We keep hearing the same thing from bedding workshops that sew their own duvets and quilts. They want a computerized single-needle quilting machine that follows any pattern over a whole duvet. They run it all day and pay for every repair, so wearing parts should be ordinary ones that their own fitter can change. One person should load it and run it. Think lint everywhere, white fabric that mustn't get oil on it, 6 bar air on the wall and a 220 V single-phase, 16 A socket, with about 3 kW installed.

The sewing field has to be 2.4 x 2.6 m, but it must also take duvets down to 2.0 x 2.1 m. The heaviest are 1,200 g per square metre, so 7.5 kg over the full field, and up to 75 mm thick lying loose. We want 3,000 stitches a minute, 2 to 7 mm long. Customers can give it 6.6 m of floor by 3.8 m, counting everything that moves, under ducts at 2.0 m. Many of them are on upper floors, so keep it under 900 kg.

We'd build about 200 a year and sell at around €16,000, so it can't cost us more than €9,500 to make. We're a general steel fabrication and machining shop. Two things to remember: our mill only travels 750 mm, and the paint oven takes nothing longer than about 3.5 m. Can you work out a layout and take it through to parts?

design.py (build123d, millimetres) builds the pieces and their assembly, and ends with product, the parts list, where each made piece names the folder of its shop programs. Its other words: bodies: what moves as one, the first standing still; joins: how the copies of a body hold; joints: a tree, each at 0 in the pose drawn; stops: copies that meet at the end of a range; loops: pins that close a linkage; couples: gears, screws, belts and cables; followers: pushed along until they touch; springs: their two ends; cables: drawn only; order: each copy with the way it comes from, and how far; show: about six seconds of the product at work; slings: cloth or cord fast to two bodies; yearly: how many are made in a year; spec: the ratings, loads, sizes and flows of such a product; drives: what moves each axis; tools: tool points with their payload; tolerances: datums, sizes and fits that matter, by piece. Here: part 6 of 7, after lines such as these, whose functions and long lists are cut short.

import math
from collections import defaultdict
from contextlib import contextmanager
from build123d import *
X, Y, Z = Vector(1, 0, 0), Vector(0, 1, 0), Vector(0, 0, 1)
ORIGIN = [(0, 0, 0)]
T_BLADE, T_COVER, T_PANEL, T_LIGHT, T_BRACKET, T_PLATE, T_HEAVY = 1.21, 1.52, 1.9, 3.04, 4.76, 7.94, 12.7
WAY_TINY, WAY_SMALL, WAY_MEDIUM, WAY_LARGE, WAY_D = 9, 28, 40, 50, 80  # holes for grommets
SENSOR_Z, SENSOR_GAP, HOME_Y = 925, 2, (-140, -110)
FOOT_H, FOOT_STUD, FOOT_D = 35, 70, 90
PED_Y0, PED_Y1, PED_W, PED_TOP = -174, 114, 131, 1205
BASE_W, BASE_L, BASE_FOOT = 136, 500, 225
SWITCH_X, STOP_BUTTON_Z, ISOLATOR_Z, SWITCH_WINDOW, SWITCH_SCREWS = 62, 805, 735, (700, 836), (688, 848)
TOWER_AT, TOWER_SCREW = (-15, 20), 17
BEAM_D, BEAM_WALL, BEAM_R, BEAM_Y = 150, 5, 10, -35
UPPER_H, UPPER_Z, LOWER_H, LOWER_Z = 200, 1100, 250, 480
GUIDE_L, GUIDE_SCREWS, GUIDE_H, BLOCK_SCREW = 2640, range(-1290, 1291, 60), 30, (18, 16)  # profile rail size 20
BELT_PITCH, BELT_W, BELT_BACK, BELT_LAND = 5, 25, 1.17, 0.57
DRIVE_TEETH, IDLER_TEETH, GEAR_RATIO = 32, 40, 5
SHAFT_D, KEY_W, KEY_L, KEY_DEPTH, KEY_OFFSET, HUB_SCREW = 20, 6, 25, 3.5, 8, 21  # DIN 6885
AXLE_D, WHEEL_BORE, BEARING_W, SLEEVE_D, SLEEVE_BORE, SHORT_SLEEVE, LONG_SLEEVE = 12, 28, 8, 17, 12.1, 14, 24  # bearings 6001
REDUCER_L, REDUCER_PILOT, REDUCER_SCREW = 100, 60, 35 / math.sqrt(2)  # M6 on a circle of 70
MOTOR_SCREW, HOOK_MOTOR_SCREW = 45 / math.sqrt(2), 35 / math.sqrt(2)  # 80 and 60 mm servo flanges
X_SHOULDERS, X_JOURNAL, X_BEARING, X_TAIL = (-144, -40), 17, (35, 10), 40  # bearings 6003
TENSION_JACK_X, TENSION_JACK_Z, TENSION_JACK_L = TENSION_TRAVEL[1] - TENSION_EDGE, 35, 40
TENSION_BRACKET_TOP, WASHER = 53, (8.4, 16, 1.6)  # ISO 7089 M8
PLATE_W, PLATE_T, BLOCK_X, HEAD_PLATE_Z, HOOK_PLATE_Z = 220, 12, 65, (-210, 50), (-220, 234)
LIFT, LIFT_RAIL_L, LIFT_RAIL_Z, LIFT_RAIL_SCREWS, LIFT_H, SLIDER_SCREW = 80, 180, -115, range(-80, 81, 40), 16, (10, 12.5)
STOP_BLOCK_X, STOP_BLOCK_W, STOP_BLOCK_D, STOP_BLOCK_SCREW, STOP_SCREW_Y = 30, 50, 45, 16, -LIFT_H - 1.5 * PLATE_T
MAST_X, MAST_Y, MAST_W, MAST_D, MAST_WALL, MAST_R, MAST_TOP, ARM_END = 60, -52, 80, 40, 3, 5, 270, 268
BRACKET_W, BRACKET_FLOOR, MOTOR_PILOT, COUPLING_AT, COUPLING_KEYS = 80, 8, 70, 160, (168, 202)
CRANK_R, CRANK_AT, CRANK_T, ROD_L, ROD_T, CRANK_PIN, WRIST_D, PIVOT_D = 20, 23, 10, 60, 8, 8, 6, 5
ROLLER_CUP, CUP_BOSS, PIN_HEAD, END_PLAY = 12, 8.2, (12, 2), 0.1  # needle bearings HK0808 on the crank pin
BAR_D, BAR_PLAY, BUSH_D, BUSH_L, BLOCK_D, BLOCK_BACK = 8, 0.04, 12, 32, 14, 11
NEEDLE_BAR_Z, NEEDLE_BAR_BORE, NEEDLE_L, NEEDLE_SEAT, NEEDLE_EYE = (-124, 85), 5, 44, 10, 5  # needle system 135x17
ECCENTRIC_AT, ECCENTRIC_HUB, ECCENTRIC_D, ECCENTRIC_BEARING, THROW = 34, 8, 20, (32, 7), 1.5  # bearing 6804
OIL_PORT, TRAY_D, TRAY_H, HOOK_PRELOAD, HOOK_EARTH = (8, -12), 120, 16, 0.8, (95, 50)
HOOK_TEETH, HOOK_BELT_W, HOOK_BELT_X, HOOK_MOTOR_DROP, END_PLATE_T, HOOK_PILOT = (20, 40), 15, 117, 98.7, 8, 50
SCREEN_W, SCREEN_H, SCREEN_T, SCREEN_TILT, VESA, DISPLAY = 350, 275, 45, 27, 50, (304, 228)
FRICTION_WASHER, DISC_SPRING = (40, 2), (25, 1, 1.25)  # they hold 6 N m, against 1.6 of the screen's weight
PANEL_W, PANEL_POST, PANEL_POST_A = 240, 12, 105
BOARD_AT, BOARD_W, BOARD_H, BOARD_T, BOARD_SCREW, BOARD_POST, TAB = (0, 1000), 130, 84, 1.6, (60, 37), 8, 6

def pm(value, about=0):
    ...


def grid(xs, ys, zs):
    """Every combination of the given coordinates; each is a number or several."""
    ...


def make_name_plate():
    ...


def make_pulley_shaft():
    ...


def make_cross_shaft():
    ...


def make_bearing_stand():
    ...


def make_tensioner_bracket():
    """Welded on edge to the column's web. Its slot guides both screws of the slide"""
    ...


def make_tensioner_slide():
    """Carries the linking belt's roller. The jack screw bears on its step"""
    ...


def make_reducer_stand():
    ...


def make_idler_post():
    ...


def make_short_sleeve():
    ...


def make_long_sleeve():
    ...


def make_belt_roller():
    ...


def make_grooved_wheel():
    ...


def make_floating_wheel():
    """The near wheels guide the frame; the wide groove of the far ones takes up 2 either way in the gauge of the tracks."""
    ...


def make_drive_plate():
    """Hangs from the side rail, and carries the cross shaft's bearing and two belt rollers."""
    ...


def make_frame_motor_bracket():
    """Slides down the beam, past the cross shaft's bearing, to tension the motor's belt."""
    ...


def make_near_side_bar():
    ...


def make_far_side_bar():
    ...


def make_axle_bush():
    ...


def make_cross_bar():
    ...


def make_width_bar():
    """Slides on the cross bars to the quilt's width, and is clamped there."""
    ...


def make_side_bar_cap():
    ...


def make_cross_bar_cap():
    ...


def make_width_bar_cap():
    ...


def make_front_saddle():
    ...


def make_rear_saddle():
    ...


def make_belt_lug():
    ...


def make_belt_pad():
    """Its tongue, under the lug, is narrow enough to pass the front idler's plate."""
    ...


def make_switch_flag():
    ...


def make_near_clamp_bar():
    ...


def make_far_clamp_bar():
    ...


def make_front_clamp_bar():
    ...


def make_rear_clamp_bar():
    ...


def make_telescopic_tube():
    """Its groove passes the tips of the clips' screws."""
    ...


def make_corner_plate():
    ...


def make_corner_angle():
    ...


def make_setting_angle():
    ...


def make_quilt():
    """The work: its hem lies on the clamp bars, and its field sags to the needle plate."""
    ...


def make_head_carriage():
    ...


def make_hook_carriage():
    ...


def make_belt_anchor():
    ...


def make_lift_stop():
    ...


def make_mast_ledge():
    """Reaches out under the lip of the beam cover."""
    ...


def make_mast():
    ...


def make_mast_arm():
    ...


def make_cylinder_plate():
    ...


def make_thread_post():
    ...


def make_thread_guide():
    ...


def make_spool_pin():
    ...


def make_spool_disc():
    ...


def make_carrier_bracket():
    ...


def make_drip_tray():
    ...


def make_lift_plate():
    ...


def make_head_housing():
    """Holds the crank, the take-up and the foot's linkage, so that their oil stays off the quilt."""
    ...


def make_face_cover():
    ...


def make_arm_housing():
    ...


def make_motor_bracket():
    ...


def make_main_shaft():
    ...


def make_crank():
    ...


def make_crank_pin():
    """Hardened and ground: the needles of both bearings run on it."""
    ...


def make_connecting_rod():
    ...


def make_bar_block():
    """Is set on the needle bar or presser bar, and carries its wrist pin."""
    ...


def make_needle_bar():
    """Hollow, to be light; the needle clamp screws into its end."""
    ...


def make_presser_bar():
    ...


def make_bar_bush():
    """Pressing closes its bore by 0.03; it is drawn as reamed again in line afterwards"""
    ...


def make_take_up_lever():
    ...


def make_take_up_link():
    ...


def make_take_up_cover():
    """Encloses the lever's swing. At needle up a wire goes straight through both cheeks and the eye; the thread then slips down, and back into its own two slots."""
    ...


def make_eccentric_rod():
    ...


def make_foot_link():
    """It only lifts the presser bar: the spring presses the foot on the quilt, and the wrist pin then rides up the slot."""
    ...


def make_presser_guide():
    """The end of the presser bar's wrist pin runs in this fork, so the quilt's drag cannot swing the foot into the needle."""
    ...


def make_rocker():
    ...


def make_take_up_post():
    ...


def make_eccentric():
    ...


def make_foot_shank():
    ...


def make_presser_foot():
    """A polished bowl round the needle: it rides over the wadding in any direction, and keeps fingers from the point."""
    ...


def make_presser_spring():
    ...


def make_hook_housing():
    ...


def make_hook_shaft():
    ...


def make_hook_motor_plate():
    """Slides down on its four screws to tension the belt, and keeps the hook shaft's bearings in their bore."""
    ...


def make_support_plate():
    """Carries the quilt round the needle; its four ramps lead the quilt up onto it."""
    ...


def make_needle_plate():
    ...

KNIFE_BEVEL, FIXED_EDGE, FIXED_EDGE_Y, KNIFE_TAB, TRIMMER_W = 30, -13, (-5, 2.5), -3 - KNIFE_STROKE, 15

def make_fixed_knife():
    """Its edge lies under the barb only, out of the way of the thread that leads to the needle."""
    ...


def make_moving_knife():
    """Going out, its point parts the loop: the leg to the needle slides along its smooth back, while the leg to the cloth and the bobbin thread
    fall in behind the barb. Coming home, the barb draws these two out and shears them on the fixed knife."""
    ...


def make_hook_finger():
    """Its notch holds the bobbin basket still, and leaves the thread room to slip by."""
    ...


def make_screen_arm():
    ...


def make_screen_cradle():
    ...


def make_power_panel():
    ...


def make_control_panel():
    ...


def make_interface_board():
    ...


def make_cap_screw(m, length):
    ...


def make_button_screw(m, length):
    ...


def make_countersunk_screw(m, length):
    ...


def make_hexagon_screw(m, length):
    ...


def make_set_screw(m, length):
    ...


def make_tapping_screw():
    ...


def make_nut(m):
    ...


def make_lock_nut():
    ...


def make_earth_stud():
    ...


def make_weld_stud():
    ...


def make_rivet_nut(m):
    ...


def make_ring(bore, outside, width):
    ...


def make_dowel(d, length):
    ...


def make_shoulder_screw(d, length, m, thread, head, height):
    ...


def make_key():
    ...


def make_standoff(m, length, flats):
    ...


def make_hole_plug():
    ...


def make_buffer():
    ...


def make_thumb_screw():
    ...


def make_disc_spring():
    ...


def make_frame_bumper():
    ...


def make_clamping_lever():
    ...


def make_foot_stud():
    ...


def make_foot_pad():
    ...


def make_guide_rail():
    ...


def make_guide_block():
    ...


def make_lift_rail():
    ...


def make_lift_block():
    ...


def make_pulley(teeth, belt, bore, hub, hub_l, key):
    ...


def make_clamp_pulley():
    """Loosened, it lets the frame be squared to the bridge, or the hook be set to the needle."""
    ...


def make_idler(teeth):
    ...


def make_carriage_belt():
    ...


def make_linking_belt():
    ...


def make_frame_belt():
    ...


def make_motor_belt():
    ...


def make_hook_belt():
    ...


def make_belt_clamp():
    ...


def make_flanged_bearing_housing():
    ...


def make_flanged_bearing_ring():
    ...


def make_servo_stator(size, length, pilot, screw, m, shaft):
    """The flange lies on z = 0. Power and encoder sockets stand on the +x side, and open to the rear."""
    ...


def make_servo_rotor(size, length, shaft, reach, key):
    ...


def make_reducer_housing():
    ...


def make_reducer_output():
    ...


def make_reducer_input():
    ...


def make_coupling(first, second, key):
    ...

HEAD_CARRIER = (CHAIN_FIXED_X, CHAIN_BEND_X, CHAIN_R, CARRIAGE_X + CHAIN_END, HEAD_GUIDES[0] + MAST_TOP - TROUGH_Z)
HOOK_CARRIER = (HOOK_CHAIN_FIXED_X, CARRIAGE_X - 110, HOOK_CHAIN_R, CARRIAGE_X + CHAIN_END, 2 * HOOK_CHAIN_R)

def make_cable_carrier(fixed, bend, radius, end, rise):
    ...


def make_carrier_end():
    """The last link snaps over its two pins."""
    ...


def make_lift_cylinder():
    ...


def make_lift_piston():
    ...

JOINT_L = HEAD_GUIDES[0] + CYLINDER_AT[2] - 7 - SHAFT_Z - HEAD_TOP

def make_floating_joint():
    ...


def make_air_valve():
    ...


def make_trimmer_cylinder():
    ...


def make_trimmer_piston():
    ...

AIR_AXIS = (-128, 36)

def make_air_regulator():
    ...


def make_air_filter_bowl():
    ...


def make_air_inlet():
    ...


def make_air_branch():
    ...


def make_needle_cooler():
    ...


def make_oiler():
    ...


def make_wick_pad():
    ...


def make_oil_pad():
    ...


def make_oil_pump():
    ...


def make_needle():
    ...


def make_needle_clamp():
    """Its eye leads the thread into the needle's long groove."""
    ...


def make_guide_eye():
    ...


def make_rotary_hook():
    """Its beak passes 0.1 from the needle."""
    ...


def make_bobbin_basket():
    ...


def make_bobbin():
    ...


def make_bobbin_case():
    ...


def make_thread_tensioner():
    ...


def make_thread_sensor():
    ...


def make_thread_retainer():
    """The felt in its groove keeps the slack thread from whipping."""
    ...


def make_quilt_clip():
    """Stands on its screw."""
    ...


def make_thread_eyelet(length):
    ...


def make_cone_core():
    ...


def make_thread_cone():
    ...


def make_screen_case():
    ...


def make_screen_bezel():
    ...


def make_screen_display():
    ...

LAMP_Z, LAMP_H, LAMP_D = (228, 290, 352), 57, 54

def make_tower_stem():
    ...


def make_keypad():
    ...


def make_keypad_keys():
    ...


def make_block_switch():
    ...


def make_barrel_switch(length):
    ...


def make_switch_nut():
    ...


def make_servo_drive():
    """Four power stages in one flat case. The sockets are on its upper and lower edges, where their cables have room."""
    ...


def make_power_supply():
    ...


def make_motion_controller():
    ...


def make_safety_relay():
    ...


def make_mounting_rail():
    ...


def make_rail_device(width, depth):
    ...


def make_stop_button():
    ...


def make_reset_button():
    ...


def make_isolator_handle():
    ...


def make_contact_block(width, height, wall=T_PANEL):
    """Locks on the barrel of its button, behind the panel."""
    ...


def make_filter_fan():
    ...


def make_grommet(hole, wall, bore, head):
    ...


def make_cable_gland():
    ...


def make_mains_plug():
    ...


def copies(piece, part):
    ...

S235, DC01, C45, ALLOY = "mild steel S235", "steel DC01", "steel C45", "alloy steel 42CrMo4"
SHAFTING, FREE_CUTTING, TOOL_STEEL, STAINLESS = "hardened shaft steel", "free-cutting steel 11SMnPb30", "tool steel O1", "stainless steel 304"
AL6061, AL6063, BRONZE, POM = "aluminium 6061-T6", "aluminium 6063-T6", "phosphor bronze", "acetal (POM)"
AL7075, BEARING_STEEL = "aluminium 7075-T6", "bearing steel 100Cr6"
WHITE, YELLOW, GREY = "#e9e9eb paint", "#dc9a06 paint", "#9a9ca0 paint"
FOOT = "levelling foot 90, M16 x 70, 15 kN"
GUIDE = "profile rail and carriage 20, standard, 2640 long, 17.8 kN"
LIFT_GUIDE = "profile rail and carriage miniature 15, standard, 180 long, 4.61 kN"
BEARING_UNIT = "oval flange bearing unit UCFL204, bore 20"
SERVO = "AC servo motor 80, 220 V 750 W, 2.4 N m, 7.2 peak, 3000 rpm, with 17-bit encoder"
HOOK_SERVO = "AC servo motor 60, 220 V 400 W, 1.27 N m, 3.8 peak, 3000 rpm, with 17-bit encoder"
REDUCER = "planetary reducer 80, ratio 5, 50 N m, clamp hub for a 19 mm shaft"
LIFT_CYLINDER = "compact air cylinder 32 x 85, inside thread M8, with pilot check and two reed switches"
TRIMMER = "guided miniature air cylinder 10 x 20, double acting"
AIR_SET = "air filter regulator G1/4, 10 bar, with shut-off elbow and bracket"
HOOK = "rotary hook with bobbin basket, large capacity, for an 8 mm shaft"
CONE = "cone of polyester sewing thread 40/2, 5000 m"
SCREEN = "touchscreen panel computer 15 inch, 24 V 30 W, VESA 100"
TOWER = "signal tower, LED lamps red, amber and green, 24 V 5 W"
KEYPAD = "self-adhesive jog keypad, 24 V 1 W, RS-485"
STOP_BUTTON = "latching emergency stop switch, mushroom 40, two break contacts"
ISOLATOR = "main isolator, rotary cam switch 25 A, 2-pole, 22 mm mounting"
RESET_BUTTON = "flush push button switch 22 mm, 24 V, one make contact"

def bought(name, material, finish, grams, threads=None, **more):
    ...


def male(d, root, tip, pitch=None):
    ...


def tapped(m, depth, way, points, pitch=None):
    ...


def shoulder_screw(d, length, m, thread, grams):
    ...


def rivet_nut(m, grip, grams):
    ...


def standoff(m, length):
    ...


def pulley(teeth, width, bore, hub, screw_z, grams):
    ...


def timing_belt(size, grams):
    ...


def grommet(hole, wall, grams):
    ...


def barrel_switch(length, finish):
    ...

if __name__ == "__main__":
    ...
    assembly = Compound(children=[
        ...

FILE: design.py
        *copies("Name plate", make_name_plate()),  # Name plate
        *copies("Pulley shaft", make_pulley_shaft()),  # Pulley shaft
        *copies("Cross shaft", make_cross_shaft()),  # Cross shaft
        *copies("Bearing stand", make_bearing_stand()),  # Bearing stand
        *copies("Tensioner bracket", make_tensioner_bracket()),  # Tensioner bracket
        *copies("Tensioner slide", make_tensioner_slide()),  # Tensioner slide
        *copies("Reducer stand", make_reducer_stand()),  # Reducer stand
        *copies("Idler post", make_idler_post()),  # Idler post
        *copies("Short sleeve", make_short_sleeve()),  # Short sleeve
        *copies("Long sleeve", make_long_sleeve()),  # Long sleeve
        *copies("Belt roller", make_belt_roller()),  # Belt roller
        *copies("Grooved wheel", make_grooved_wheel()),  # Grooved wheel
        *copies("Floating wheel", make_floating_wheel()),  # Floating wheel
        *copies("Drive plate", make_drive_plate()),  # Drive plate
        *copies("Frame motor bracket", make_frame_motor_bracket()),  # Frame motor bracket
        *copies("Near side bar", make_near_side_bar()),  # Near side bar
        *copies("Far side bar", make_far_side_bar()),  # Far side bar
        *copies("Axle bush", make_axle_bush()),  # Axle bush
        *copies("Cross bar", make_cross_bar()),  # Cross bar
        *copies("Width bar", make_width_bar()),  # Width bar
        *copies("Side bar cap", make_side_bar_cap()),  # Side bar cap
        *copies("Cross bar cap", make_cross_bar_cap()),  # Cross bar cap
        *copies("Width bar cap", make_width_bar_cap()),  # Width bar cap
        *copies("Front saddle", make_front_saddle()),  # Front saddle
        *copies("Rear saddle", make_rear_saddle()),  # Rear saddle
        *copies("Belt lug", make_belt_lug()),  # Belt lug
        *copies("Belt pad", make_belt_pad()),  # Belt pad
        *copies("Switch flag", make_switch_flag()),  # Switch flag
        *copies("Near clamp bar", make_near_clamp_bar()),  # Near clamp bar
        *copies("Far clamp bar", make_far_clamp_bar()),  # Far clamp bar
        *copies("Front clamp bar", make_front_clamp_bar()),  # Front clamp bar
        *copies("Rear clamp bar", make_rear_clamp_bar()),  # Rear clamp bar
        *copies("Telescopic tube", make_telescopic_tube()),  # Telescopic tube
        *copies("Corner plate", make_corner_plate()),  # Corner plate
        *copies("Corner angle", make_corner_angle()),  # Corner angle
        *copies("Setting angle", make_setting_angle()),  # Setting angle
        *copies("Quilt", make_quilt()),  # Quilt
        *copies("Head carriage", make_head_carriage()),  # Head carriage
        *copies("Hook carriage", make_hook_carriage()),  # Hook carriage
        *copies("Belt anchor", make_belt_anchor()),  # Belt anchor
        *copies("Lift stop", make_lift_stop()),  # Lift stop
        *copies("Mast ledge", make_mast_ledge()),  # Mast ledge
        *copies("Mast", make_mast()),  # Mast
        *copies("Mast arm", make_mast_arm()),  # Mast arm
        *copies("Cylinder plate", make_cylinder_plate()),  # Cylinder plate
        *copies("Thread post", make_thread_post()),  # Thread post
        *copies("Thread guide", make_thread_guide()),  # Thread guide
        *copies("Spool pin", make_spool_pin()),  # Spool pin
        *copies("Spool disc", make_spool_disc()),  # Spool disc
        *copies("Carrier bracket", make_carrier_bracket()),  # Carrier bracket
        *copies("Drip tray", make_drip_tray()),  # Drip tray
        *copies("Lift plate", make_lift_plate()),  # Lift plate
        *copies("Head housing", make_head_housing()),  # Head housing
        *copies("Face cover", make_face_cover()),  # Face cover
        *copies("Arm housing", make_arm_housing()),  # Arm housing
        *copies("Motor bracket", make_motor_bracket()),  # Motor bracket
        *copies("Main shaft", make_main_shaft()),  # Main shaft
        *copies("Crank", make_crank()),  # Crank
        *copies("Crank pin", make_crank_pin()),  # Crank pin
        *copies("Connecting rod", make_connecting_rod()),  # Connecting rod
        *copies("Bar block", make_bar_block()),  # Bar block
        *copies("Needle bar", make_needle_bar()),  # Needle bar
        *copies("Presser bar", make_presser_bar()),  # Presser bar
        *copies("Bar bush", make_bar_bush()),  # Bar bush
        *copies("Take-up lever", make_take_up_lever()),  # Take-up lever
        *copies("Take-up cover", make_take_up_cover()),  # Take-up cover
        *copies("Take-up link", make_take_up_link()),  # Take-up link
        *copies("Eccentric rod", make_eccentric_rod()),  # Eccentric rod
        *copies("Foot link", make_foot_link()),  # Foot link
        *copies("Presser guide", make_presser_guide()),  # Presser guide
        *copies("Rocker", make_rocker()),  # Rocker
        *copies("Take-up post", make_take_up_post()),  # Take-up post
        *copies("Eccentric", make_eccentric()),  # Eccentric
        *copies("Foot shank", make_foot_shank()),  # Foot shank
        *copies("Presser foot", make_presser_foot()),  # Presser foot
        *copies("Presser spring", make_presser_spring()),  # Presser spring
        *copies("Hook housing", make_hook_housing()),  # Hook housing
        *copies("Hook shaft", make_hook_shaft()),  # Hook shaft
        *copies("Hook motor plate", make_hook_motor_plate()),  # Hook motor plate
        *copies("Support plate", make_support_plate()),  # Support plate
        *copies("Needle plate", make_needle_plate()),  # Needle plate
        *copies("Fixed knife", make_fixed_knife()),  # Fixed knife
        *copies("Moving knife", make_moving_knife()),  # Moving knife
        *copies("Hook finger", make_hook_finger()),  # Hook finger
        *copies("Screen arm", make_screen_arm()),  # Screen arm
        *copies("Screen cradle", make_screen_cradle()),  # Screen cradle
        *copies("Power panel", make_power_panel()),  # Power panel
        *copies("Control panel", make_control_panel()),  # Control panel
        *copies("Interface board", make_interface_board()),  # Interface board
        *copies("Tapping screw", make_tapping_screw()),  # Tapping screw
        *copies("Lock nut", make_lock_nut()),  # Lock nut
        *copies("Earth stud", make_earth_stud()),  # Earth stud
        *copies("Weld stud", make_weld_stud()),  # Weld stud
        *copies("Rivet nut M4", make_rivet_nut(4)),  # Rivet nut M4
        *copies("Rivet nut M6", make_rivet_nut(6)),  # Rivet nut M6
        *copies("Rivet nut M8", make_rivet_nut(8)),  # Rivet nut M8
        *copies("Bearing 6001 inner", make_ring(12, 17.1, 8)),  # Bearing 6001 inner
        *copies("Bearing 6001 outer", make_ring(17.7, 28, 8)),  # Bearing 6001 outer
        *copies("Bearing 6003 inner", make_ring(17, 22.8, 10)),  # Bearing 6003 inner
        *copies("Bearing 6003 outer", make_ring(23.3, 35, 10)),  # Bearing 6003 outer
        *copies("Bearing 6804 inner", make_ring(ECCENTRIC_D, 23.8, ECCENTRIC_BEARING[1])),  # Bearing 6804 inner
        *copies("Bearing 6804 outer", make_ring(24.3, *ECCENTRIC_BEARING)),  # Bearing 6804 outer
        *copies("Needle bearing", make_ring(CRANK_PIN + 0.03, ROLLER_CUP, ROD_T)),  # Needle bearing
        *copies("Shaft seal", make_ring(12, 22, 7)),  # Shaft seal
        *copies("Preload washer", make_ring(23, WHEEL_BORE, HOOK_PRELOAD)),  # Preload washer
        *copies("Beam dowel", make_dowel(8, 20)),  # Beam dowel
        *copies("Head dowel", make_dowel(5, 12)),  # Head dowel
        *copies("Idler axle", make_shoulder_screw(12, 25, 10, 16, 18, 8)),  # Idler axle
        *copies("Wheel axle", make_shoulder_screw(12, 35, 10, 16, 18, 8)),  # Wheel axle
        *copies("Pivot screw", make_shoulder_screw(5, 5, 4, 4.5, 9, 4)),  # Pivot screw
        *copies("Elbow screw", make_shoulder_screw(5, 5, 4, 7.5, 9, 4)),  # Elbow screw
        *copies("Tilt stop screw", make_shoulder_screw(6, 8, 5, 8, 10, 4.5)),  # Tilt stop screw
        *copies("Cylinder bolt", make_cap_screw(5, 135)),  # Cylinder bolt
        *copies("Thumb screw", make_thumb_screw()),  # Thumb screw
        *copies("Friction washer", make_ring(10.2, *FRICTION_WASHER)),  # Friction washer
        *copies("Disc spring", make_disc_spring()),  # Disc spring
        *copies("Key", make_key()),  # Key
        *copies("Panel standoff", make_standoff(5, PANEL_POST, 8)),  # Panel standoff
        *copies("Board standoff", make_standoff(3, BOARD_POST, 5.5)),  # Board standoff
        *copies("Hole plug", make_hole_plug()),  # Hole plug
        *copies("Buffer", make_buffer()),  # Buffer
        *copies("Frame bumper", make_frame_bumper()),  # Frame bumper
        *copies("Clamping lever", make_clamping_lever()),  # Clamping lever
        *copies("Foot stud", make_foot_stud()),  # Foot stud
        *copies("Foot pad", make_foot_pad()),  # Foot pad
        *copies("Guide rail", make_guide_rail()),  # Guide rail
        *copies("Guide block", make_guide_block()),  # Guide block
        *copies("Lift rail", make_lift_rail()),  # Lift rail
        *copies("Lift block", make_lift_block()),  # Lift block
        *copies("Drive pulley", make_pulley(DRIVE_TEETH, BELT_W, SHAFT_D, 36, 12, KEY_W)),  # Drive pulley
        *copies("Hook pulley", make_pulley(HOOK_TEETH[0], HOOK_BELT_W, AXLE_D, 24, 8, 0)),  # Hook pulley
        *copies("Hook motor pulley", make_pulley(HOOK_TEETH[1], HOOK_BELT_W, 14, 32, 8, 5)),  # Hook motor pulley
        *copies("Clamp pulley", make_clamp_pulley()),  # Clamp pulley
        *copies("Head belt idler", make_idler(DRIVE_TEETH)),  # Head belt idler
        *copies("Frame belt idler", make_idler(IDLER_TEETH)),  # Frame belt idler
        *copies("Carriage belt", make_carriage_belt()),  # Carriage belt
        *copies("Linking belt", make_linking_belt()),  # Linking belt
        *copies("Frame belt", make_frame_belt()),  # Frame belt
        *copies("Motor belt", make_motor_belt()),  # Motor belt
        *copies("Hook belt", make_hook_belt()),  # Hook belt
        *copies("Belt clamp", make_belt_clamp()),  # Belt clamp
        *copies("Flanged bearing housing", make_flanged_bearing_housing()),  # Flanged bearing housing
        *copies("Flanged bearing ring", make_flanged_bearing_ring()),  # Flanged bearing ring
        *copies("Servo stator", make_servo_stator(80, 145, MOTOR_PILOT, MOTOR_SCREW, 6, 19)),  # Servo stator
        *copies("Hook servo stator", make_servo_stator(60, 115, HOOK_PILOT, HOOK_MOTOR_SCREW, 5, 14)),  # Hook servo stator
        *copies("Servo rotor", make_servo_rotor(80, 145, 19, 35, 0)),  # Servo rotor
        *copies("Hook servo rotor", make_servo_rotor(60, 115, 14, 30, 5)),  # Hook servo rotor
        *copies("Reducer housing", make_reducer_housing()),  # Reducer housing
        *copies("Reducer output", make_reducer_output()),  # Reducer output
        *copies("Reducer input", make_reducer_input()),  # Reducer input
        *copies("Drive coupling", make_coupling(X_JOURNAL, SHAFT_D, KEY_W)),  # Drive coupling
        *copies("Needle coupling", make_coupling(AXLE_D, 19, 0)),  # Needle coupling
        *copies("Head cable carrier", make_cable_carrier(*HEAD_CARRIER)),  # Head cable carrier
        *copies("Hook cable carrier", make_cable_carrier(*HOOK_CARRIER)),  # Hook cable carrier
        *copies("Carrier end", make_carrier_end()),  # Carrier end
        *copies("Lift cylinder", make_lift_cylinder()),  # Lift cylinder
        *copies("Lift piston", make_lift_piston()),  # Lift piston
        *copies("Floating joint", make_floating_joint()),  # Floating joint
        *copies("Air valve", make_air_valve()),  # Air valve
        *copies("Trimmer cylinder", make_trimmer_cylinder()),  # Trimmer cylinder
        *copies("Trimmer piston", make_trimmer_piston()),  # Trimmer piston
        *copies("Air regulator", make_air_regulator()),  # Air regulator
        *copies("Air filter bowl", make_air_filter_bowl()),  # Air filter bowl
        *copies("Air inlet", make_air_inlet()),  # Air inlet
        *copies("Air branch", make_air_branch()),  # Air branch
        *copies("Needle cooler", make_needle_cooler()),  # Needle cooler
        *copies("Oiler", make_oiler()),  # Oiler
        *copies("Wick pad", make_wick_pad()),  # Wick pad
        *copies("Oil pad", make_oil_pad()),  # Oil pad
        *copies("Oil pump", make_oil_pump()),  # Oil pump
        *copies("Needle", make_needle()),  # Needle
        *copies("Needle clamp", make_needle_clamp()),  # Needle clamp
        *copies("Guide eye", make_guide_eye()),  # Guide eye
        *copies("Rotary hook", make_rotary_hook()),  # Rotary hook
        *copies("Bobbin basket", make_bobbin_basket()),  # Bobbin basket
        *copies("Bobbin", make_bobbin()),  # Bobbin
        *copies("Bobbin case", make_bobbin_case()),  # Bobbin case
        *copies("Thread tensioner", make_thread_tensioner()),  # Thread tensioner
        *copies("Thread sensor", make_thread_sensor()),  # Thread sensor
        *copies("Thread retainer", make_thread_retainer()),  # Thread retainer
        *copies("Quilt clip", make_quilt_clip()),  # Quilt clip
        *copies("Thread eyelet", make_thread_eyelet(5)),  # Thread eyelet
        *copies("Take-up eyelet", make_thread_eyelet(8)),  # Take-up eyelet
        *copies("Cone core", make_cone_core()),  # Cone core
        *copies("Thread cone", make_thread_cone()),  # Thread cone
        *copies("Screen case", make_screen_case()),  # Screen case
        *copies("Screen bezel", make_screen_bezel()),  # Screen bezel
        *copies("Screen display", make_screen_display()),  # Screen display
        *copies("Green lamp", make_ring(40, LAMP_D, LAMP_H)),  # Green lamp
        *copies("Amber lamp", make_ring(40, LAMP_D, LAMP_H)),  # Amber lamp
        *copies("Red lamp", make_ring(40, LAMP_D, LAMP_H)),  # Red lamp
        *copies("Tower stem", make_tower_stem()),  # Tower stem
        *copies("Keypad", make_keypad()),  # Keypad
        *copies("Keypad keys", make_keypad_keys()),  # Keypad keys
        *copies("Home switch", make_block_switch()),  # Home switch
        *copies("Limit switch", make_block_switch()),  # Limit switch
        *copies("Barrel switch", make_barrel_switch(80)),  # Barrel switch
        *copies("Short barrel switch", make_barrel_switch(40)),  # Short barrel switch
        *copies("Switch nut", make_switch_nut()),  # Switch nut
        *copies("Servo drive", make_servo_drive()),  # Servo drive
        *copies("Power supply", make_power_supply()),  # Power supply
        *copies("Motion controller", make_motion_controller()),  # Motion controller
        *copies("Safety relay", make_safety_relay()),  # Safety relay
        *copies("Mounting rail", make_mounting_rail()),  # Mounting rail
        *copies("Circuit breaker", make_rail_device(36, 75)),  # Circuit breaker
        *copies("Mains filter", make_rail_device(45, 70)),  # Mains filter
        *copies("Contactor", make_rail_device(45, 85)),  # Contactor
        *copies("Terminal row", make_rail_device(36, 62)),  # Terminal row
        *copies("Stop button", make_stop_button()),  # Stop button
        *copies("Reset button", make_reset_button()),  # Reset button
        *copies("Isolator handle", make_isolator_handle()),  # Isolator handle
        *copies("Stop button contacts", make_contact_block(30, 40)),  # Stop button contacts
        *copies("Station stop contacts", make_contact_block(30, 40, T_COVER)),  # Station stop contacts
        *copies("Reset contacts", make_contact_block(30, 40, T_COVER)),  # Reset contacts
        *copies("Isolator contacts", make_contact_block(44, 44)),  # Isolator contacts
        *copies("Filter fan", make_filter_fan()),  # Filter fan
        *copies("Grommet", make_grommet(WAY_LARGE, BEAM_WALL, 30, 8)),  # Grommet
        *copies("Column grommet", make_grommet(WAY_D, T_PLATE, 72, 4)),  # Column grommet
        *copies("Carriage grommet", make_grommet(WAY_MEDIUM, PLATE_T, 34, 3)),  # Carriage grommet
        *copies("Beam grommet", make_grommet(WAY_TINY, BEAM_WALL, 5.5, 2)),  # Beam grommet
        *copies("Flange grommet", make_grommet(WAY_TINY, T_PLATE, 5.5, 2)),  # Flange grommet
        *copies("Sheet grommet", make_grommet(WAY_TINY, T_COVER, 5.5, 2)),  # Sheet grommet
        *copies("Mast grommet", make_grommet(WAY_SMALL, MAST_WALL, 24, 2)),  # Mast grommet
        *copies("Cable gland", make_cable_gland()),  # Cable gland
        *copies("Mains plug", make_mains_plug()),  # Mains plug
        *copies("Button screw M3x4", make_button_screw(3, 4)),  # Button screw M3x4
        *copies("Button screw M3x6", make_button_screw(3, 6)),  # Button screw M3x6
        *copies("Button screw M4x6", make_button_screw(4, 6)),  # Button screw M4x6
        *copies("Button screw M4x8", make_button_screw(4, 8)),  # Button screw M4x8
        *copies("Button screw M4x12", make_button_screw(4, 12)),  # Button screw M4x12
        *copies("Button screw M4x16", make_button_screw(4, 16)),  # Button screw M4x16
        *copies("Button screw M4x30", make_button_screw(4, 30)),  # Button screw M4x30
        *copies("Button screw M5x10", make_button_screw(5, 10)),  # Button screw M5x10
        *copies("Button screw M8x10", make_button_screw(8, 10)),  # Button screw M8x10
        *copies("Cap screw M3x12", make_cap_screw(3, 12)),  # Cap screw M3x12
        *copies("Cap screw M3x20", make_cap_screw(3, 20)),  # Cap screw M3x20
        *copies("Cap screw M5x12", make_cap_screw(5, 12)),  # Cap screw M5x12
        *copies("Cap screw M5x16", make_cap_screw(5, 16)),  # Cap screw M5x16
        *copies("Cap screw M5x20", make_cap_screw(5, 20)),  # Cap screw M5x20
        *copies("Cap screw M5x60", make_cap_screw(5, 60)),  # Cap screw M5x60
        *copies("Cap screw M5x80", make_cap_screw(5, 80)),  # Cap screw M5x80
        *copies("Cap screw M6x12", make_cap_screw(6, 12)),  # Cap screw M6x12
        *copies("Cap screw M6x16", make_cap_screw(6, 16)),  # Cap screw M6x16
        *copies("Cap screw M6x20", make_cap_screw(6, 20)),  # Cap screw M6x20
        *copies("Cap screw M6x25", make_cap_screw(6, 25)),  # Cap screw M6x25
        *copies("Cap screw M6x75", make_cap_screw(6, 75)),  # Cap screw M6x75
        *copies("Cap screw M8x14", make_cap_screw(8, 14)),  # Cap screw M8x14
        *copies("Cap screw M8x25", make_cap_screw(8, 25)),  # Cap screw M8x25
        *copies("Cap screw M8x30", make_cap_screw(8, 30)),  # Cap screw M8x30
        *copies("Cap screw M8x35", make_cap_screw(8, 35)),  # Cap screw M8x35
        *copies("Cap screw M10x25", make_cap_screw(10, 25)),  # Cap screw M10x25
        *copies("Cap screw M10x35", make_cap_screw(10, 35)),  # Cap screw M10x35
        *copies("Cap screw M12x20", make_cap_screw(12, 20)),  # Cap screw M12x20
        *copies("Countersunk screw M3x8", make_countersunk_screw(3, 8)),  # Countersunk screw M3x8
        *copies("Countersunk screw M4x10", make_countersunk_screw(4, 10)),  # Countersunk screw M4x10
        *copies("Hexagon screw M6x25", make_hexagon_screw(6, 25)),  # Hexagon screw M6x25
        *copies("Hexagon screw M6x40", make_hexagon_screw(6, TENSION_JACK_L)),  # Hexagon screw M6x40
        *copies("Set screw M4x6", make_set_screw(4, 6)),  # Set screw M4x6
        *copies("Set screw M5x6", make_set_screw(5, 6)),  # Set screw M5x6
        *copies("Set screw M5x8", make_set_screw(5, 8)),  # Set screw M5x8
        *copies("Set screw M8x16", make_set_screw(8, 16)),  # Set screw M8x16
        *copies("Nut M4", make_nut(4)),  # Nut M4
        *copies("Nut M5", make_nut(5)),  # Nut M5
        *copies("Nut M6", make_nut(6)),  # Nut M6
        *copies("Nut M8", make_nut(8)),  # Nut M8
        *copies("Nut M16", make_nut(16)),  # Nut M16
        *copies("Washer M8", make_ring(*WASHER)),  # Washer M8
    ])

product = {
    "name": "Computerized single-needle quilting machine",
    "yearly": 200,
    "pieces": {
        "Near side rail": {"folder": "near_side_rail", "material": S235, "finish": WHITE},
        "Far side rail": {"folder": "far_side_rail", "material": S235, "finish": WHITE},
        "Rail end cap": {"folder": "rail_end_cap", "material": S235, "finish": WHITE},
        "Track": {"folder": "track", "material": SHAFTING, "finish": "ground steel"},
        "Track cover": {"folder": "track_cover", "material": DC01, "finish": WHITE},
        "Switch track cover": {"folder": "switch_track_cover", "material": DC01, "finish": WHITE},
        "Limit bracket": {"folder": "limit_bracket", "material": DC01, "finish": "zinc steel"},
        "End stop": {"folder": "end_stop", "material": S235, "finish": WHITE},
        "Buffer plate": {"folder": "buffer_plate", "material": S235, "finish": WHITE},
        "Jack block": {"folder": "jack_block", "material": S235, "finish": WHITE},
        "Idler plate": {"folder": "idler_plate", "material": S235, "finish": WHITE},
        "Leg": {"folder": "leg", "material": S235, "finish": WHITE},
        "Leg top plate": {"folder": "leg_top_plate", "material": S235, "finish": WHITE},
        "Leg foot plate": {"folder": "leg_foot_plate", "material": S235, "finish": WHITE, "threads": tapped(16, T_HEAVY, Z, ORIGIN)},
        "Tie": {"folder": "tie", "material": S235, "finish": WHITE},
        "Stay": {"folder": "stay", "material": S235, "finish": WHITE},
        "Stay flange": {"folder": "stay_flange", "material": S235, "finish": WHITE},
        "Near column": {"folder": "near_column", "material": S235, "finish": WHITE, "threads": tapped(12, T_PLATE, -Y, [(-SWITCH_X, PED_Y1, UPPER_Z)], 1)},
        "Far column": {"folder": "far_column", "material": S235, "finish": WHITE, "threads": tapped(12, T_PLATE, X, grid(0, HOME_Y, SENSOR_Z), 1)},
        "Base plate": {"folder": "base_plate", "material": S235, "finish": WHITE, "threads": tapped(16, T_HEAVY, -Z, grid(0, pm(BASE_FOOT), 0))},
        "Idler shelf": {"folder": "idler_shelf", "material": S235, "finish": WHITE},
        "Drive shelf": {"folder": "drive_shelf", "material": S235, "finish": WHITE},
        "Hood bar": {"folder": "hood_bar", "material": S235, "finish": WHITE},
        "Near pedestal cover": {"folder": "near_pedestal_cover", "material": DC01, "finish": WHITE},
        "Far pedestal cover": {"folder": "far_pedestal_cover", "material": DC01, "finish": WHITE},
        "Near hood": {"folder": "near_hood", "material": DC01, "finish": WHITE},
        "Far hood": {"folder": "far_hood", "material": DC01, "finish": WHITE},
        "Near switch panel": {"folder": "near_switch_panel", "material": DC01, "finish": YELLOW},
        "Far switch panel": {"folder": "far_switch_panel", "material": DC01, "finish": YELLOW},
        "Keypad plate": {"folder": "keypad_plate", "material": DC01, "finish": GREY},
        "Upper beam": {"folder": "upper_beam", "material": S235, "finish": WHITE},
        "Lower beam": {"folder": "lower_beam", "material": S235, "finish": WHITE},
        "Upper end plate": {"folder": "upper_end_plate", "material": S235, "finish": WHITE},
        "Lower end plate": {"folder": "lower_end_plate", "material": S235, "finish": WHITE},
        "Guide pad": {"folder": "guide_pad", "material": S235, "finish": WHITE},
        "Buffer post": {"folder": "buffer_post", "material": S235, "finish": "blackened steel"},
        "Beam cover": {"folder": "beam_cover", "material": DC01, "finish": WHITE},
        "Cover rib": {"folder": "cover_rib", "material": DC01, "finish": "zinc steel"},
        "Carrier trough": {"folder": "carrier_trough", "material": DC01, "finish": WHITE},
        "Name plate": {"folder": "name_plate", "material": DC01, "finish": GREY},
        "Pulley shaft": {"folder": "pulley_shaft", "material": C45, "finish": "bright steel"},
        "Cross shaft": {"folder": "cross_shaft", "material": C45, "finish": "bright steel"},
        "Bearing stand": {"folder": "bearing_stand", "material": AL6061, "finish": "aluminium"},
        "Tensioner bracket": {"folder": "tensioner_bracket", "material": S235, "finish": WHITE},
        "Tensioner slide": {"folder": "tensioner_slide", "material": S235, "finish": "blackened steel"},
        "Reducer stand": {"folder": "reducer_stand", "material": AL6061, "finish": "aluminium"},
        "Idler post": {"folder": "idler_post", "material": S235, "finish": "blackened steel"},
        "Short sleeve": {"folder": "short_sleeve", "material": FREE_CUTTING, "finish": "zinc steel"},
        "Long sleeve": {"folder": "long_sleeve", "material": FREE_CUTTING, "finish": "zinc steel"},
        "Belt roller": {"folder": "belt_roller", "material": C45, "finish": "blackened steel"},
        "Grooved wheel": {"folder": "grooved_wheel", "material": C45, "finish": "blackened steel"},
        "Floating wheel": {"folder": "floating_wheel", "material": C45, "finish": "blackened steel"},
        "Drive plate": {"folder": "drive_plate", "material": S235, "finish": WHITE},
        "Frame motor bracket": {"folder": "frame_motor_bracket", "material": S235, "finish": WHITE},
        "Near side bar": {"folder": "near_side_bar", "material": S235, "finish": YELLOW},
        "Far side bar": {"folder": "far_side_bar", "material": S235, "finish": YELLOW},
        "Axle bush": {"folder": "axle_bush", "material": S235, "finish": YELLOW},
        "Cross bar": {"folder": "cross_bar", "material": S235, "finish": YELLOW},
        "Width bar": {"folder": "width_bar", "material": S235, "finish": YELLOW},
        "Side bar cap": {"folder": "side_bar_cap", "material": S235, "finish": YELLOW},

        "Cross bar cap": {"folder": "cross_bar_cap", "material": S235, "finish": YELLOW},
        "Width bar cap": {"folder": "width_bar_cap", "material": S235, "finish": YELLOW},
        "Front saddle": {"folder": "front_saddle", "material": S235, "finish": YELLOW},
        "Rear saddle": {"folder": "rear_saddle", "material": S235, "finish": YELLOW},
        "Belt lug": {"folder": "belt_lug", "material": S235, "finish": YELLOW},
        "Belt pad": {"folder": "belt_pad", "material": S235, "finish": YELLOW},
        "Switch flag": {"folder": "switch_flag", "material": DC01, "finish": "zinc steel"},
        "Near clamp bar": {"folder": "near_clamp_bar", "material": AL6063, "finish": "aluminium"},
        "Far clamp bar": {"folder": "far_clamp_bar", "material": AL6063, "finish": YELLOW},
        "Front clamp bar": {"folder": "front_clamp_bar", "material": AL6063, "finish": "aluminium"},
        "Rear clamp bar": {"folder": "rear_clamp_bar", "material": AL6063, "finish": "aluminium"},
        "Telescopic tube": {"folder": "telescopic_tube", "material": AL6063, "finish": "aluminium"},
        "Corner plate": {"folder": "corner_plate", "material": DC01, "finish": "zinc steel"},
        "Corner angle": {"folder": "corner_angle", "material": DC01, "finish": "zinc steel"},
        "Setting angle": {"folder": "setting_angle", "material": DC01, "finish": "zinc steel"},
        "Quilt": bought("duvet 1.9 x 2.2 m, 1200 g/m2", "foam", "#f1f3f5 fabric", 5000, prop=True),
        "Head carriage": {"folder": "head_carriage", "material": AL6061, "finish": "black anodised"},
        "Hook carriage": {"folder": "hook_carriage", "material": AL6061, "finish": "black anodised"},
        "Belt anchor": {"folder": "belt_anchor", "material": AL6061, "finish": "aluminium"},
        "Lift stop": {"folder": "lift_stop", "material": S235, "finish": "blackened steel", "threads": tapped(6, PLATE_T, -Z, [(0, STOP_SCREW_Y, 0)])},
        "Mast ledge": {"folder": "mast_ledge", "material": S235, "finish": WHITE},
        "Mast": {"folder": "mast", "material": S235, "finish": WHITE},
        "Mast arm": {"folder": "mast_arm", "material": S235, "finish": WHITE},
        "Cylinder plate": {"folder": "cylinder_plate", "material": S235, "finish": WHITE},
        "Thread post": {"folder": "thread_post", "material": S235, "finish": WHITE},
        "Thread guide": {"folder": "thread_guide", "material": S235, "finish": WHITE},
        "Spool pin": {"folder": "spool_pin", "material": S235, "finish": WHITE},
        "Spool disc": {"folder": "spool_disc", "material": POM, "finish": "#dfe0a0 plastic"},
        "Carrier bracket": {"folder": "carrier_bracket", "material": DC01, "finish": "zinc steel"},
        "Drip tray": {"folder": "drip_tray", "material": DC01, "finish": "zinc steel"},
        "Lift plate": {"folder": "lift_plate", "material": AL6061, "finish": "black anodised"},
        "Head housing": {"folder": "head_housing", "material": AL6061, "finish": "#7552a6 anodised"},
        "Face cover": {"folder": "face_cover", "material": AL6061, "finish": WHITE},
        "Arm housing": {"folder": "arm_housing", "material": AL6061, "finish": WHITE},
        "Motor bracket": {"folder": "motor_bracket", "material": AL6061, "finish": "aluminium"},
        "Main shaft": {"folder": "main_shaft", "material": ALLOY, "finish": "bright steel"},
        "Crank": {"folder": "crank", "material": C45, "finish": "blackened steel"},
        "Crank pin": {"folder": "crank_pin", "material": BEARING_STEEL, "finish": "ground steel"},
        "Connecting rod": {"folder": "connecting_rod", "material": BRONZE, "finish": "bronze"},
        "Bar block": {"folder": "bar_block", "material": C45, "finish": "bright steel"},
        "Needle bar": {"folder": "needle_bar", "material": SHAFTING, "finish": "ground steel"},
        "Presser bar": {"folder": "presser_bar", "material": SHAFTING, "finish": "ground steel"},
        "Bar bush": {"folder": "bar_bush", "material": BRONZE, "finish": "bronze"},
        "Take-up lever": {"folder": "take_up_lever", "material": AL7075, "finish": "aluminium"},
        "Take-up cover": {"folder": "take_up_cover", "material": POM, "finish": "white plastic"},
        "Take-up link": {"folder": "take_up_link", "material": BRONZE, "finish": "bronze"},
        "Eccentric rod": {"folder": "eccentric_rod", "material": BRONZE, "finish": "bronze"},
        "Foot link": {"folder": "foot_link", "material": BRONZE, "finish": "bronze"},
        "Presser guide": {"folder": "presser_guide", "material": BRONZE, "finish": "bronze"},
        "Rocker": {"folder": "rocker", "material": BRONZE, "finish": "bronze"},
        "Take-up post": {"folder": "take_up_post", "material": C45, "finish": "bright steel"},
        "Eccentric": {"folder": "eccentric", "material": C45, "finish": "bright steel"},
        "Foot shank": {"folder": "foot_shank", "material": STAINLESS, "finish": "polished stainless steel"},
        "Presser foot": {"folder": "presser_foot", "material": STAINLESS, "finish": "polished stainless steel"},
        "Presser spring": {"folder": "presser_spring", "material": "spring steel", "finish": "blackened steel"},
        "Hook housing": {"folder": "hook_housing", "material": AL6061, "finish": "aluminium"},
        "Hook shaft": {"folder": "hook_shaft", "material": ALLOY, "finish": "bright steel"},
        "Hook motor plate": {"folder": "hook_motor_plate", "material": AL6061, "finish": "aluminium"},
        "Support plate": {"folder": "support_plate", "material": STAINLESS, "finish": "polished stainless steel"},
        "Needle plate": {"folder": "needle_plate", "material": TOOL_STEEL, "finish": "polished steel"},
        "Fixed knife": {"folder": "fixed_knife", "material": TOOL_STEEL, "finish": "ground steel"},
        "Moving knife": {"folder": "moving_knife", "material": TOOL_STEEL, "finish": "ground steel"},
        "Hook finger": {"folder": "hook_finger", "material": STAINLESS, "finish": "stainless steel"},
        "Screen arm": {"folder": "screen_arm", "material": S235, "finish": WHITE},
        "Screen cradle": {"folder": "screen_cradle", "material": S235, "finish": WHITE},
        "Power panel": {"folder": "power_panel", "material": S235, "finish": "zinc steel"},
        "Control panel": {"folder": "control_panel", "material": S235, "finish": "zinc steel"},
        "Interface board": {"folder": "interface_board", "material": "FR4", "finish": "green plastic"},
        "Tapping screw": {"bought": "TAPPING 4.2x9.5"},
        "Lock nut": {"bought": "ISO7040 M10"},
        "Earth stud": bought("earth stud M5 x 8 with toothed washer and ring lug", "brass", "brass", 5, male(5, 0, -8)),
        "Weld stud": bought("weld stud M5 x 12, ISO 13918 PT, steel 4.8, copper plated", S235, "copper plated steel", 1.6, male(5, 2, 12)),
        "Rivet nut M4": rivet_nut(4, "2 to 3.5", 1.3),
        "Rivet nut M6": rivet_nut(6, "2 to 4", 3.7),
        "Rivet nut M8": rivet_nut(8, "4 to 6", 6),
        "Bearing 6001 inner": {"bought": "BEARING 6001"},
        "Bearing 6001 outer": {"bought": "BEARING 6001"},
        "Bearing 6003 inner": {"bought": "BEARING 6003"},
        "Bearing 6003 outer": {"bought": "BEARING 6003"},
        "Bearing 6804 inner": {"bought": "BEARING 6804"},
        "Bearing 6804 outer": {"bought": "BEARING 6804"},
        "Needle bearing": bought("drawn cup needle roller bearing HK0808, 8 x 12 x 8, greased, 2.75 kN", "bearing steel", "bright steel", 3),
        "Shaft seal": bought("lip seal for a 12 shaft, 22 outside, 7 wide", "rubber NBR", "black rubber", 5),
        "Preload washer": bought("split wave washer for a 28 bearing bore, 60 N at 0.8", "spring steel", "blackened steel", 0.5),
        "Beam dowel": {"bought": "ISO2338 8x20"},
        "Head dowel": {"bought": "ISO2338 5x12"},
        "Idler axle": shoulder_screw(12, 25, 10, 16, 45),
        "Wheel axle": shoulder_screw(12, 35, 10, 16, 54),
        "Pivot screw": shoulder_screw(5, 5, 4, 4.5, 3),
        "Elbow screw": shoulder_screw(5, 5, 4, 7.5, 3),
        "Tilt stop screw": shoulder_screw(6, 8, 5, 8, 5),
        "Cylinder bolt": bought("mounting bolt for compact cylinders, M5 x 135", "steel", "blackened steel", 21, male(5, -113, -135)),
        "Thumb screw": bought("knurled thumb screw DIN 464, M6 x 20", "steel", "zinc steel", 30, male(6, 0, -20)),
        "Friction washer": bought("friction washer 40 x 10.2 x 2", "phenolic laminate", "#5a4632 plastic", 3),
        "Disc spring": bought("disc spring 25 x 10.2 x 1, 1.75 free, 1050 N at 1.25", "spring steel", "blackened steel", 3),
        "Key": bought("feather key 6 x 6, 25 long, round ends", "steel C45", "bright steel", 7),
        "Panel standoff": standoff(5, PANEL_POST),
        "Board standoff": standoff(3, BOARD_POST),
        "Hole plug": bought("hole plug 20 mm, flat head 24, panel to 5", "PA6", "black plastic", 2),
        "Buffer": bought("rubber buffer 30 x 20, stud M8 x 10", "rubber", "black rubber", 30, male(8, 0, -10)),
        "Frame bumper": bought("self-adhesive rubber bumper 38 x 34", "rubber", "white rubber", 38),
        "Clamping lever": bought("indexing hand lever, 78 long, with stud M8 x 16", "zinc", "black paint", 110, male(8, 0, -16)),
        "Foot stud": bought(FOOT, "zinc steel", "zinc steel", 170, male(16, 0, FOOT_STUD)),
        "Foot pad": bought(FOOT, "PA6", "black plastic", 110),
        "Guide rail": bought(GUIDE, "bearing steel", "dark steel", 5830),
        "Guide block": bought(GUIDE, "bearing steel", "dark steel", 300, tapped(5, 6, -Z, grid(pm(BLOCK_SCREW[0]), pm(BLOCK_SCREW[1]), GUIDE_H))),
        "Lift rail": bought(LIFT_GUIDE, "bearing steel", "ground steel", 160),
        "Lift block": bought(LIFT_GUIDE, "bearing steel", "ground steel", 59, tapped(3, 4, -Z, grid(pm(SLIDER_SCREW[0]), pm(SLIDER_SCREW[1]), LIFT_H))),
        "Drive pulley": pulley(DRIVE_TEETH, BELT_W, SHAFT_D, 36, HUB_SCREW, 150),
        "Hook pulley": pulley(HOOK_TEETH[0], HOOK_BELT_W, AXLE_D, 24, 14, 40),
        "Hook motor pulley": pulley(HOOK_TEETH[1], HOOK_BELT_W, 14, 32, 14, 170),
        "Clamp pulley": bought("timing pulley HTD 5M, 32 teeth, 25 mm belt, clamp hub with bore 20, 60 N m", "aluminium", "aluminium", 170),
        "Head belt idler": bought("toothed idler pulley HTD 5M, 32 teeth, 25 mm belt, bore 28", "aluminium 6061", "aluminium", 110),
        "Frame belt idler": bought("toothed idler pulley HTD 5M, 40 teeth, 25 mm belt, bore 28", "aluminium 6061", "black anodised", 190),
        "Carriage belt": timing_belt("25 wide, steel cord, matched pair from one roll, cut to 6240", 620),
        "Linking belt": timing_belt("25 wide, endless, 1360 long", 126),
        "Frame belt": timing_belt("25 wide, steel cord, cut to 6540", 650),
        "Motor belt": timing_belt("25 wide, endless, 460 long", 43),
        "Hook belt": timing_belt("15 wide, endless, 350 long", 20),
        "Belt clamp": bought("toothed belt clamp plate HTD 5M, 25 mm belt", "aluminium", "aluminium", 70),
        "Flanged bearing housing": bought(BEARING_UNIT, "cast iron", "green paint", 388),
        "Flanged bearing ring": bought(BEARING_UNIT, "bearing steel 100Cr6", "bright steel", 72, tapped(5, 4.1, -Y, [(0, 14.1, 29)])),
        "Servo stator": bought(SERVO, "aluminium", "black paint", 2200),
        "Hook servo stator": bought(HOOK_SERVO, "aluminium", "black paint", 1000),
        "Servo rotor": bought(SERVO, "steel", "bright steel", 700),
        "Hook servo rotor": bought(HOOK_SERVO, "steel", "bright steel", 330),
        "Reducer housing": bought(REDUCER, "steel", "aluminium", 1700, tapped(6, 12, -Z, grid(pm(REDUCER_SCREW), pm(REDUCER_SCREW), 0)) + tapped(6, 12, Z, grid(pm(MOTOR_SCREW), pm(MOTOR_SCREW), -REDUCER_L))),
        "Reducer output": bought(REDUCER, "steel", "bright steel", 550),
        "Reducer input": bought(REDUCER, "steel", "bright steel", 150),
        "Drive coupling": bought("clamp coupling 40 x 50, bores 17 and 20, 20 N m, 40 peak", "aluminium", "aluminium", 130),
        "Needle coupling": bought("clamp coupling 40 x 50, bores 12 and 19, 20 N m", "aluminium", "aluminium", 140),
        "Head cable carrier": bought("cable carrier chain 50 x 30, R125, 1870 long", "PA6", "black plastic", 600, flexible=True),
        "Hook cable carrier": bought("cable carrier chain 50 x 30, R55, 1500 long", "PA6", "black plastic", 480, flexible=True),
        "Carrier end": bought("mounting bracket for a cable carrier 50 x 30, with tie comb", "PA6", "black plastic", 15),
        "Lift cylinder": bought(LIFT_CYLINDER, "aluminium", "black anodised", 370),
        "Lift piston": bought(LIFT_CYLINDER, "stainless steel", "stainless steel", 110, tapped(8, 14, Z, [(0, 0, -7)])),
        "Floating joint": bought("floating joint M8 for a piston rod", "steel", "zinc steel", 60, male(8, 0, -12) + male(8, JOINT_L, JOINT_L + 12)),
        "Air valve": bought("5/2 solenoid air valve 24 V 3 W", "aluminium", "black plastic", 160),
        "Trimmer cylinder": bought(TRIMMER, "aluminium", "aluminium", 45),
        "Trimmer piston": bought(TRIMMER, "stainless steel", "stainless steel", 20, tapped(3, 6, X, grid(KNIFE_TAB, 0, pm(4)))),
        "Air regulator": bought(AIR_SET, "zinc", "black paint", 320, tapped(12, 8, -Z, [(*AIR_AXIS, 75)], 1) + tapped(33, 8, Z, [(*AIR_AXIS, -18)], 1.5)),
        "Air filter bowl": bought(AIR_SET, "PC", "#6f9fb5 plastic", 45, male(33, -18, -12, 1.5)),
        "Air inlet": bought(AIR_SET, "brass", "brass", 90, male(12, 75, 69, 1)),
        "Air branch": bought("push-in bulkhead Y branch M12 x 1, 6 mm tube, 10 bar", "brass", "nickel", 35, male(12, 0, -9, 1)),
        "Needle cooler": bought("swivel blow nozzle with throttle, 6 mm tube, stud M5", "brass", "nickel", 18, male(5, 0, -8)),
        "Oiler": bought("flush ball oiler 6 x 6, to press in", "brass", "brass", 1),
        "Wick pad": bought("self-adhesive oil felt 22 x 30 x 10", "felt", "#d8d4c8 fabric", 2),
        "Oil pad": bought("self-adhesive oil pad 86 x 112 x 3", "felt", "#d8d4c8 fabric", 8),
        "Oil pump": bought("solenoid oil pump 24 V 6 W with 0.2 l tank", "PA6", "#d9c98a plastic", 350),
        "Needle": bought("sewing needle 135x17, size 18", "hardened steel", "chrome", 0.5),
        "Needle clamp": bought("needle clamp with thread guide, for 2 mm shanks, stud M6", "steel", "chrome", 5, male(6, 0, 8) + tapped(3, 3, X, [(-BAR_D / 2, 0, -NEEDLE_SEAT / 2)])),
        "Guide eye": bought("thread guide eye with stud M4", "hardened steel", "chrome", 2, male(4, 0, -5.5)),
        "Rotary hook": bought(HOOK, "hardened steel", "polished steel", 55, tapped(4, 6, -X, [(10, 0, 24.5)])),
        "Bobbin basket": bought(HOOK, "hardened steel", "polished steel", 25),
        "Bobbin": bought("wound bobbin, large", "aluminium", "white plastic", 4),
        "Bobbin case": bought("bobbin case with spring clip", "steel", "polished steel", 10),
        "Thread tensioner": bought("thread tensioner with check spring and release solenoid 24 V 3 W, M6", "steel", "blackened steel", 45, male(6, 0, -8)),
        "Thread sensor": bought("thread break wheel sensor 24 V, M6", "PA6", "black plastic", 20, male(6, 0, -8)),
        "Thread retainer": bought("thread guide knob with felt, stud M4", "PA6", "black plastic", 8, male(4, 0, -5.5)),
        "Quilt clip": bought("spring clip for quilting frames, 56 wide", "steel", "#cdbb72 paint", 75),
        "Thread eyelet": bought("flanged ceramic thread eyelet 4.4, bore 2", "ceramic", "#e8c4cc plastic", 0.3),
        "Take-up eyelet": bought("flanged ceramic thread eyelet 4.4, bore 2, long", "ceramic", "#e8c4cc plastic", 0.4),
        "Cone core": bought(CONE, "PP", "#d9dc8c plastic", 25),
        "Thread cone": bought(CONE, "PET", "#e9e4f0 plastic", 150),
        "Screen case": bought(SCREEN, "ABS", "#3b2d63 plastic", 2600, tapped(4, 8, Z, grid(pm(VESA, -12), pm(VESA), 0))),
        "Screen bezel": bought(SCREEN, "ABS", "#24242e plastic", 150),
        "Screen display": bought(SCREEN, "glass", "#2f6fd0 plastic", 450),
        "Green lamp": bought(TOWER, "PC", "#1c8a4a plastic", 45),
        "Amber lamp": bought(TOWER, "PC", "#f08a12 plastic", 45),
        "Red lamp": bought(TOWER, "PC", "#dd1c1c plastic", 45),
        "Tower stem": bought(TOWER, "ABS", "#e4e4de plastic", 330, tapped(4, 8, Z, grid(pm(TOWER_SCREW), 0, 0))),
        "Keypad": bought(KEYPAD, "PC", "#dcdcdc plastic", 40),
        "Keypad keys": bought(KEYPAD, "PC", "#2456c4 plastic", 40),
        "Home switch": bought("inductive proximity switch 18 x 16 x 36, top sensing, 24 V, 8 mm", "PBT", "black plastic", 40),
        "Limit switch": bought("inductive proximity switch 18 x 16 x 36, end sensing, 24 V, 5 mm on all metals", "PBT", "black plastic", 40),
        "Barrel switch": barrel_switch(80, "#4a5fa8 paint"),
        "Short barrel switch": barrel_switch(40, "#d98a4a paint"),
        "Switch nut": {"bought": "ISO4035 M12x1"},
        "Servo drive": bought("four-axis AC servo drive 220 V, 750 W, 4.5 A and 13.5 A peak an axis, safe torque off", "PC-ABS V0", "dark grey plastic", 3200),
        "Power supply": bought("switching power supply with mounting tabs, 220 V to 24 V 6.5 A", "aluminium", "aluminium", 480),
        "Motion controller": bought("4-axis motion controller 24 V 10 W, field bus and RS-485", "steel", "dark grey paint", 450),
        "Safety relay": bought("two-channel safety relay 24 V 2 W, monitored manual reset, feedback loop, instant and 0.2 s delayed contacts", "PA6 V0", "yellow plastic", 190),
        "Mounting rail": bought("top-hat rail EN 60715 35 x 7.5, 200 long", "steel", "zinc steel", 65),
        "Circuit breaker": bought("circuit breaker 2-pole C16, 230 V, rail clip", "PA6 V0", "white plastic", 220),
        "Mains filter": bought("mains filter 250 V 20 A, rail clip", "steel", "zinc steel", 350),
        "Contactor": bought("contactor 25 A with mirror contact, coil 24 V 4 W, rail clip", "PA6 V0", "dark grey plastic", 380),
        "Terminal row": bought("distribution terminals L, N, PE, 32 A, rail clip", "PA6 V0", "grey plastic", 110),
        "Stop button": bought(STOP_BUTTON, "PA6", "red plastic", 30),
        "Reset button": bought(RESET_BUTTON, "PA6", "blue plastic", 15),
        "Isolator handle": bought(ISOLATOR, "PA6 V0", "red plastic", 30),
        "Stop button contacts": bought(STOP_BUTTON, "PA6 V0", "black plastic", 40),
        "Station stop contacts": bought(STOP_BUTTON, "PA6 V0", "black plastic", 40),
        "Reset contacts": bought(RESET_BUTTON, "PA6 V0", "black plastic", 30),
        "Isolator contacts": bought(ISOLATOR, "PA6 V0", "black plastic", 100),
        "Filter fan": bought("filter fan 80 x 80, 24 V 2 W, 64 m3/h", "PBT", "black plastic", 110),
        "Grommet": grommet(WAY_LARGE, BEAM_WALL, 25),
        "Column grommet": grommet(WAY_D, T_PLATE, 20),
        "Carriage grommet": grommet(WAY_MEDIUM, PLATE_T, 8),
        "Beam grommet": grommet(WAY_TINY, BEAM_WALL, 0.6),
        "Flange grommet": grommet(WAY_TINY, T_PLATE, 0.8),
        "Sheet grommet": grommet(WAY_TINY, T_COVER, 0.4),
        "Mast grommet": grommet(WAY_SMALL, MAST_WALL, 1.3),
        "Cable gland": bought("cable gland M16 x 1.5, cable 4.5 to 10 mm, nylon, IP68", "PA6", "black plastic", 9, male(16, 0, -8, 1.5)),
        "Mains plug": bought("locking mains plug, 3-pole, 250 V 16 A", "PA6 V0", "#1c2a52 plastic", 25),
        "Button screw M3x4": {"bought": "ISO7380 M3x4"},
        "Button screw M3x6": {"bought": "ISO7380 M3x6"},
        "Button screw M4x6": {"bought": "ISO7380 M4x6"},
        "Button screw M4x8": {"bought": "ISO7380 M4x8"},
        "Button screw M4x12": {"bought": "ISO7380 M4x12"},
        "Button screw M4x16": {"bought": "ISO7380 M4x16"},
        "Button screw M4x30": {"bought": "ISO7380 M4x30"},
        "Button screw M5x10": {"bought": "ISO7380 M5x10"},
        "Button screw M8x10": {"bought": "ISO7380 M8x10"},
        "Cap screw M3x12": {"bought": "ISO4762 M3x12"},
        "Cap screw M3x20": {"bought": "ISO4762 M3x20"},
        "Cap screw M5x12": {"bought": "ISO4762 M5x12"},
        "Cap screw M5x16": {"bought": "ISO4762 M5x16"},
        "Cap screw M5x20": {"bought": "ISO4762 M5x20"},
        "Cap screw M5x60": {"bought": "ISO4762 M5x60"},
        "Cap screw M5x80": {"bought": "ISO4762 M5x80"},
        "Cap screw M6x12": {"bought": "ISO4762 M6x12"},
        "Cap screw M6x16": {"bought": "ISO4762 M6x16"},
        "Cap screw M6x20": {"bought": "ISO4762 M6x20"},
        "Cap screw M6x25": {"bought": "ISO4762 M6x25"},
        "Cap screw M6x75": {"bought": "ISO4762 M6x75"},
        "Cap screw M8x14": {"bought": "ISO4762 M8x14"},
        "Cap screw M8x25": {"bought": "ISO4762 M8x25"},
        "Cap screw M8x30": {"bought": "ISO4762 M8x30"},
        "Cap screw M8x35": {"bought": "ISO4762 M8x35"},
        "Cap screw M10x25": {"bought": "ISO4762 M10x25"},
        "Cap screw M10x35": {"bought": "ISO4762 M10x35"},
        "Cap screw M12x20": {"bought": "ISO4762 M12x20"},
        "Countersunk screw M3x8": {"bought": "ISO10642 M3x8"},
        "Countersunk screw M4x10": {"bought": "ISO10642 M4x10"},
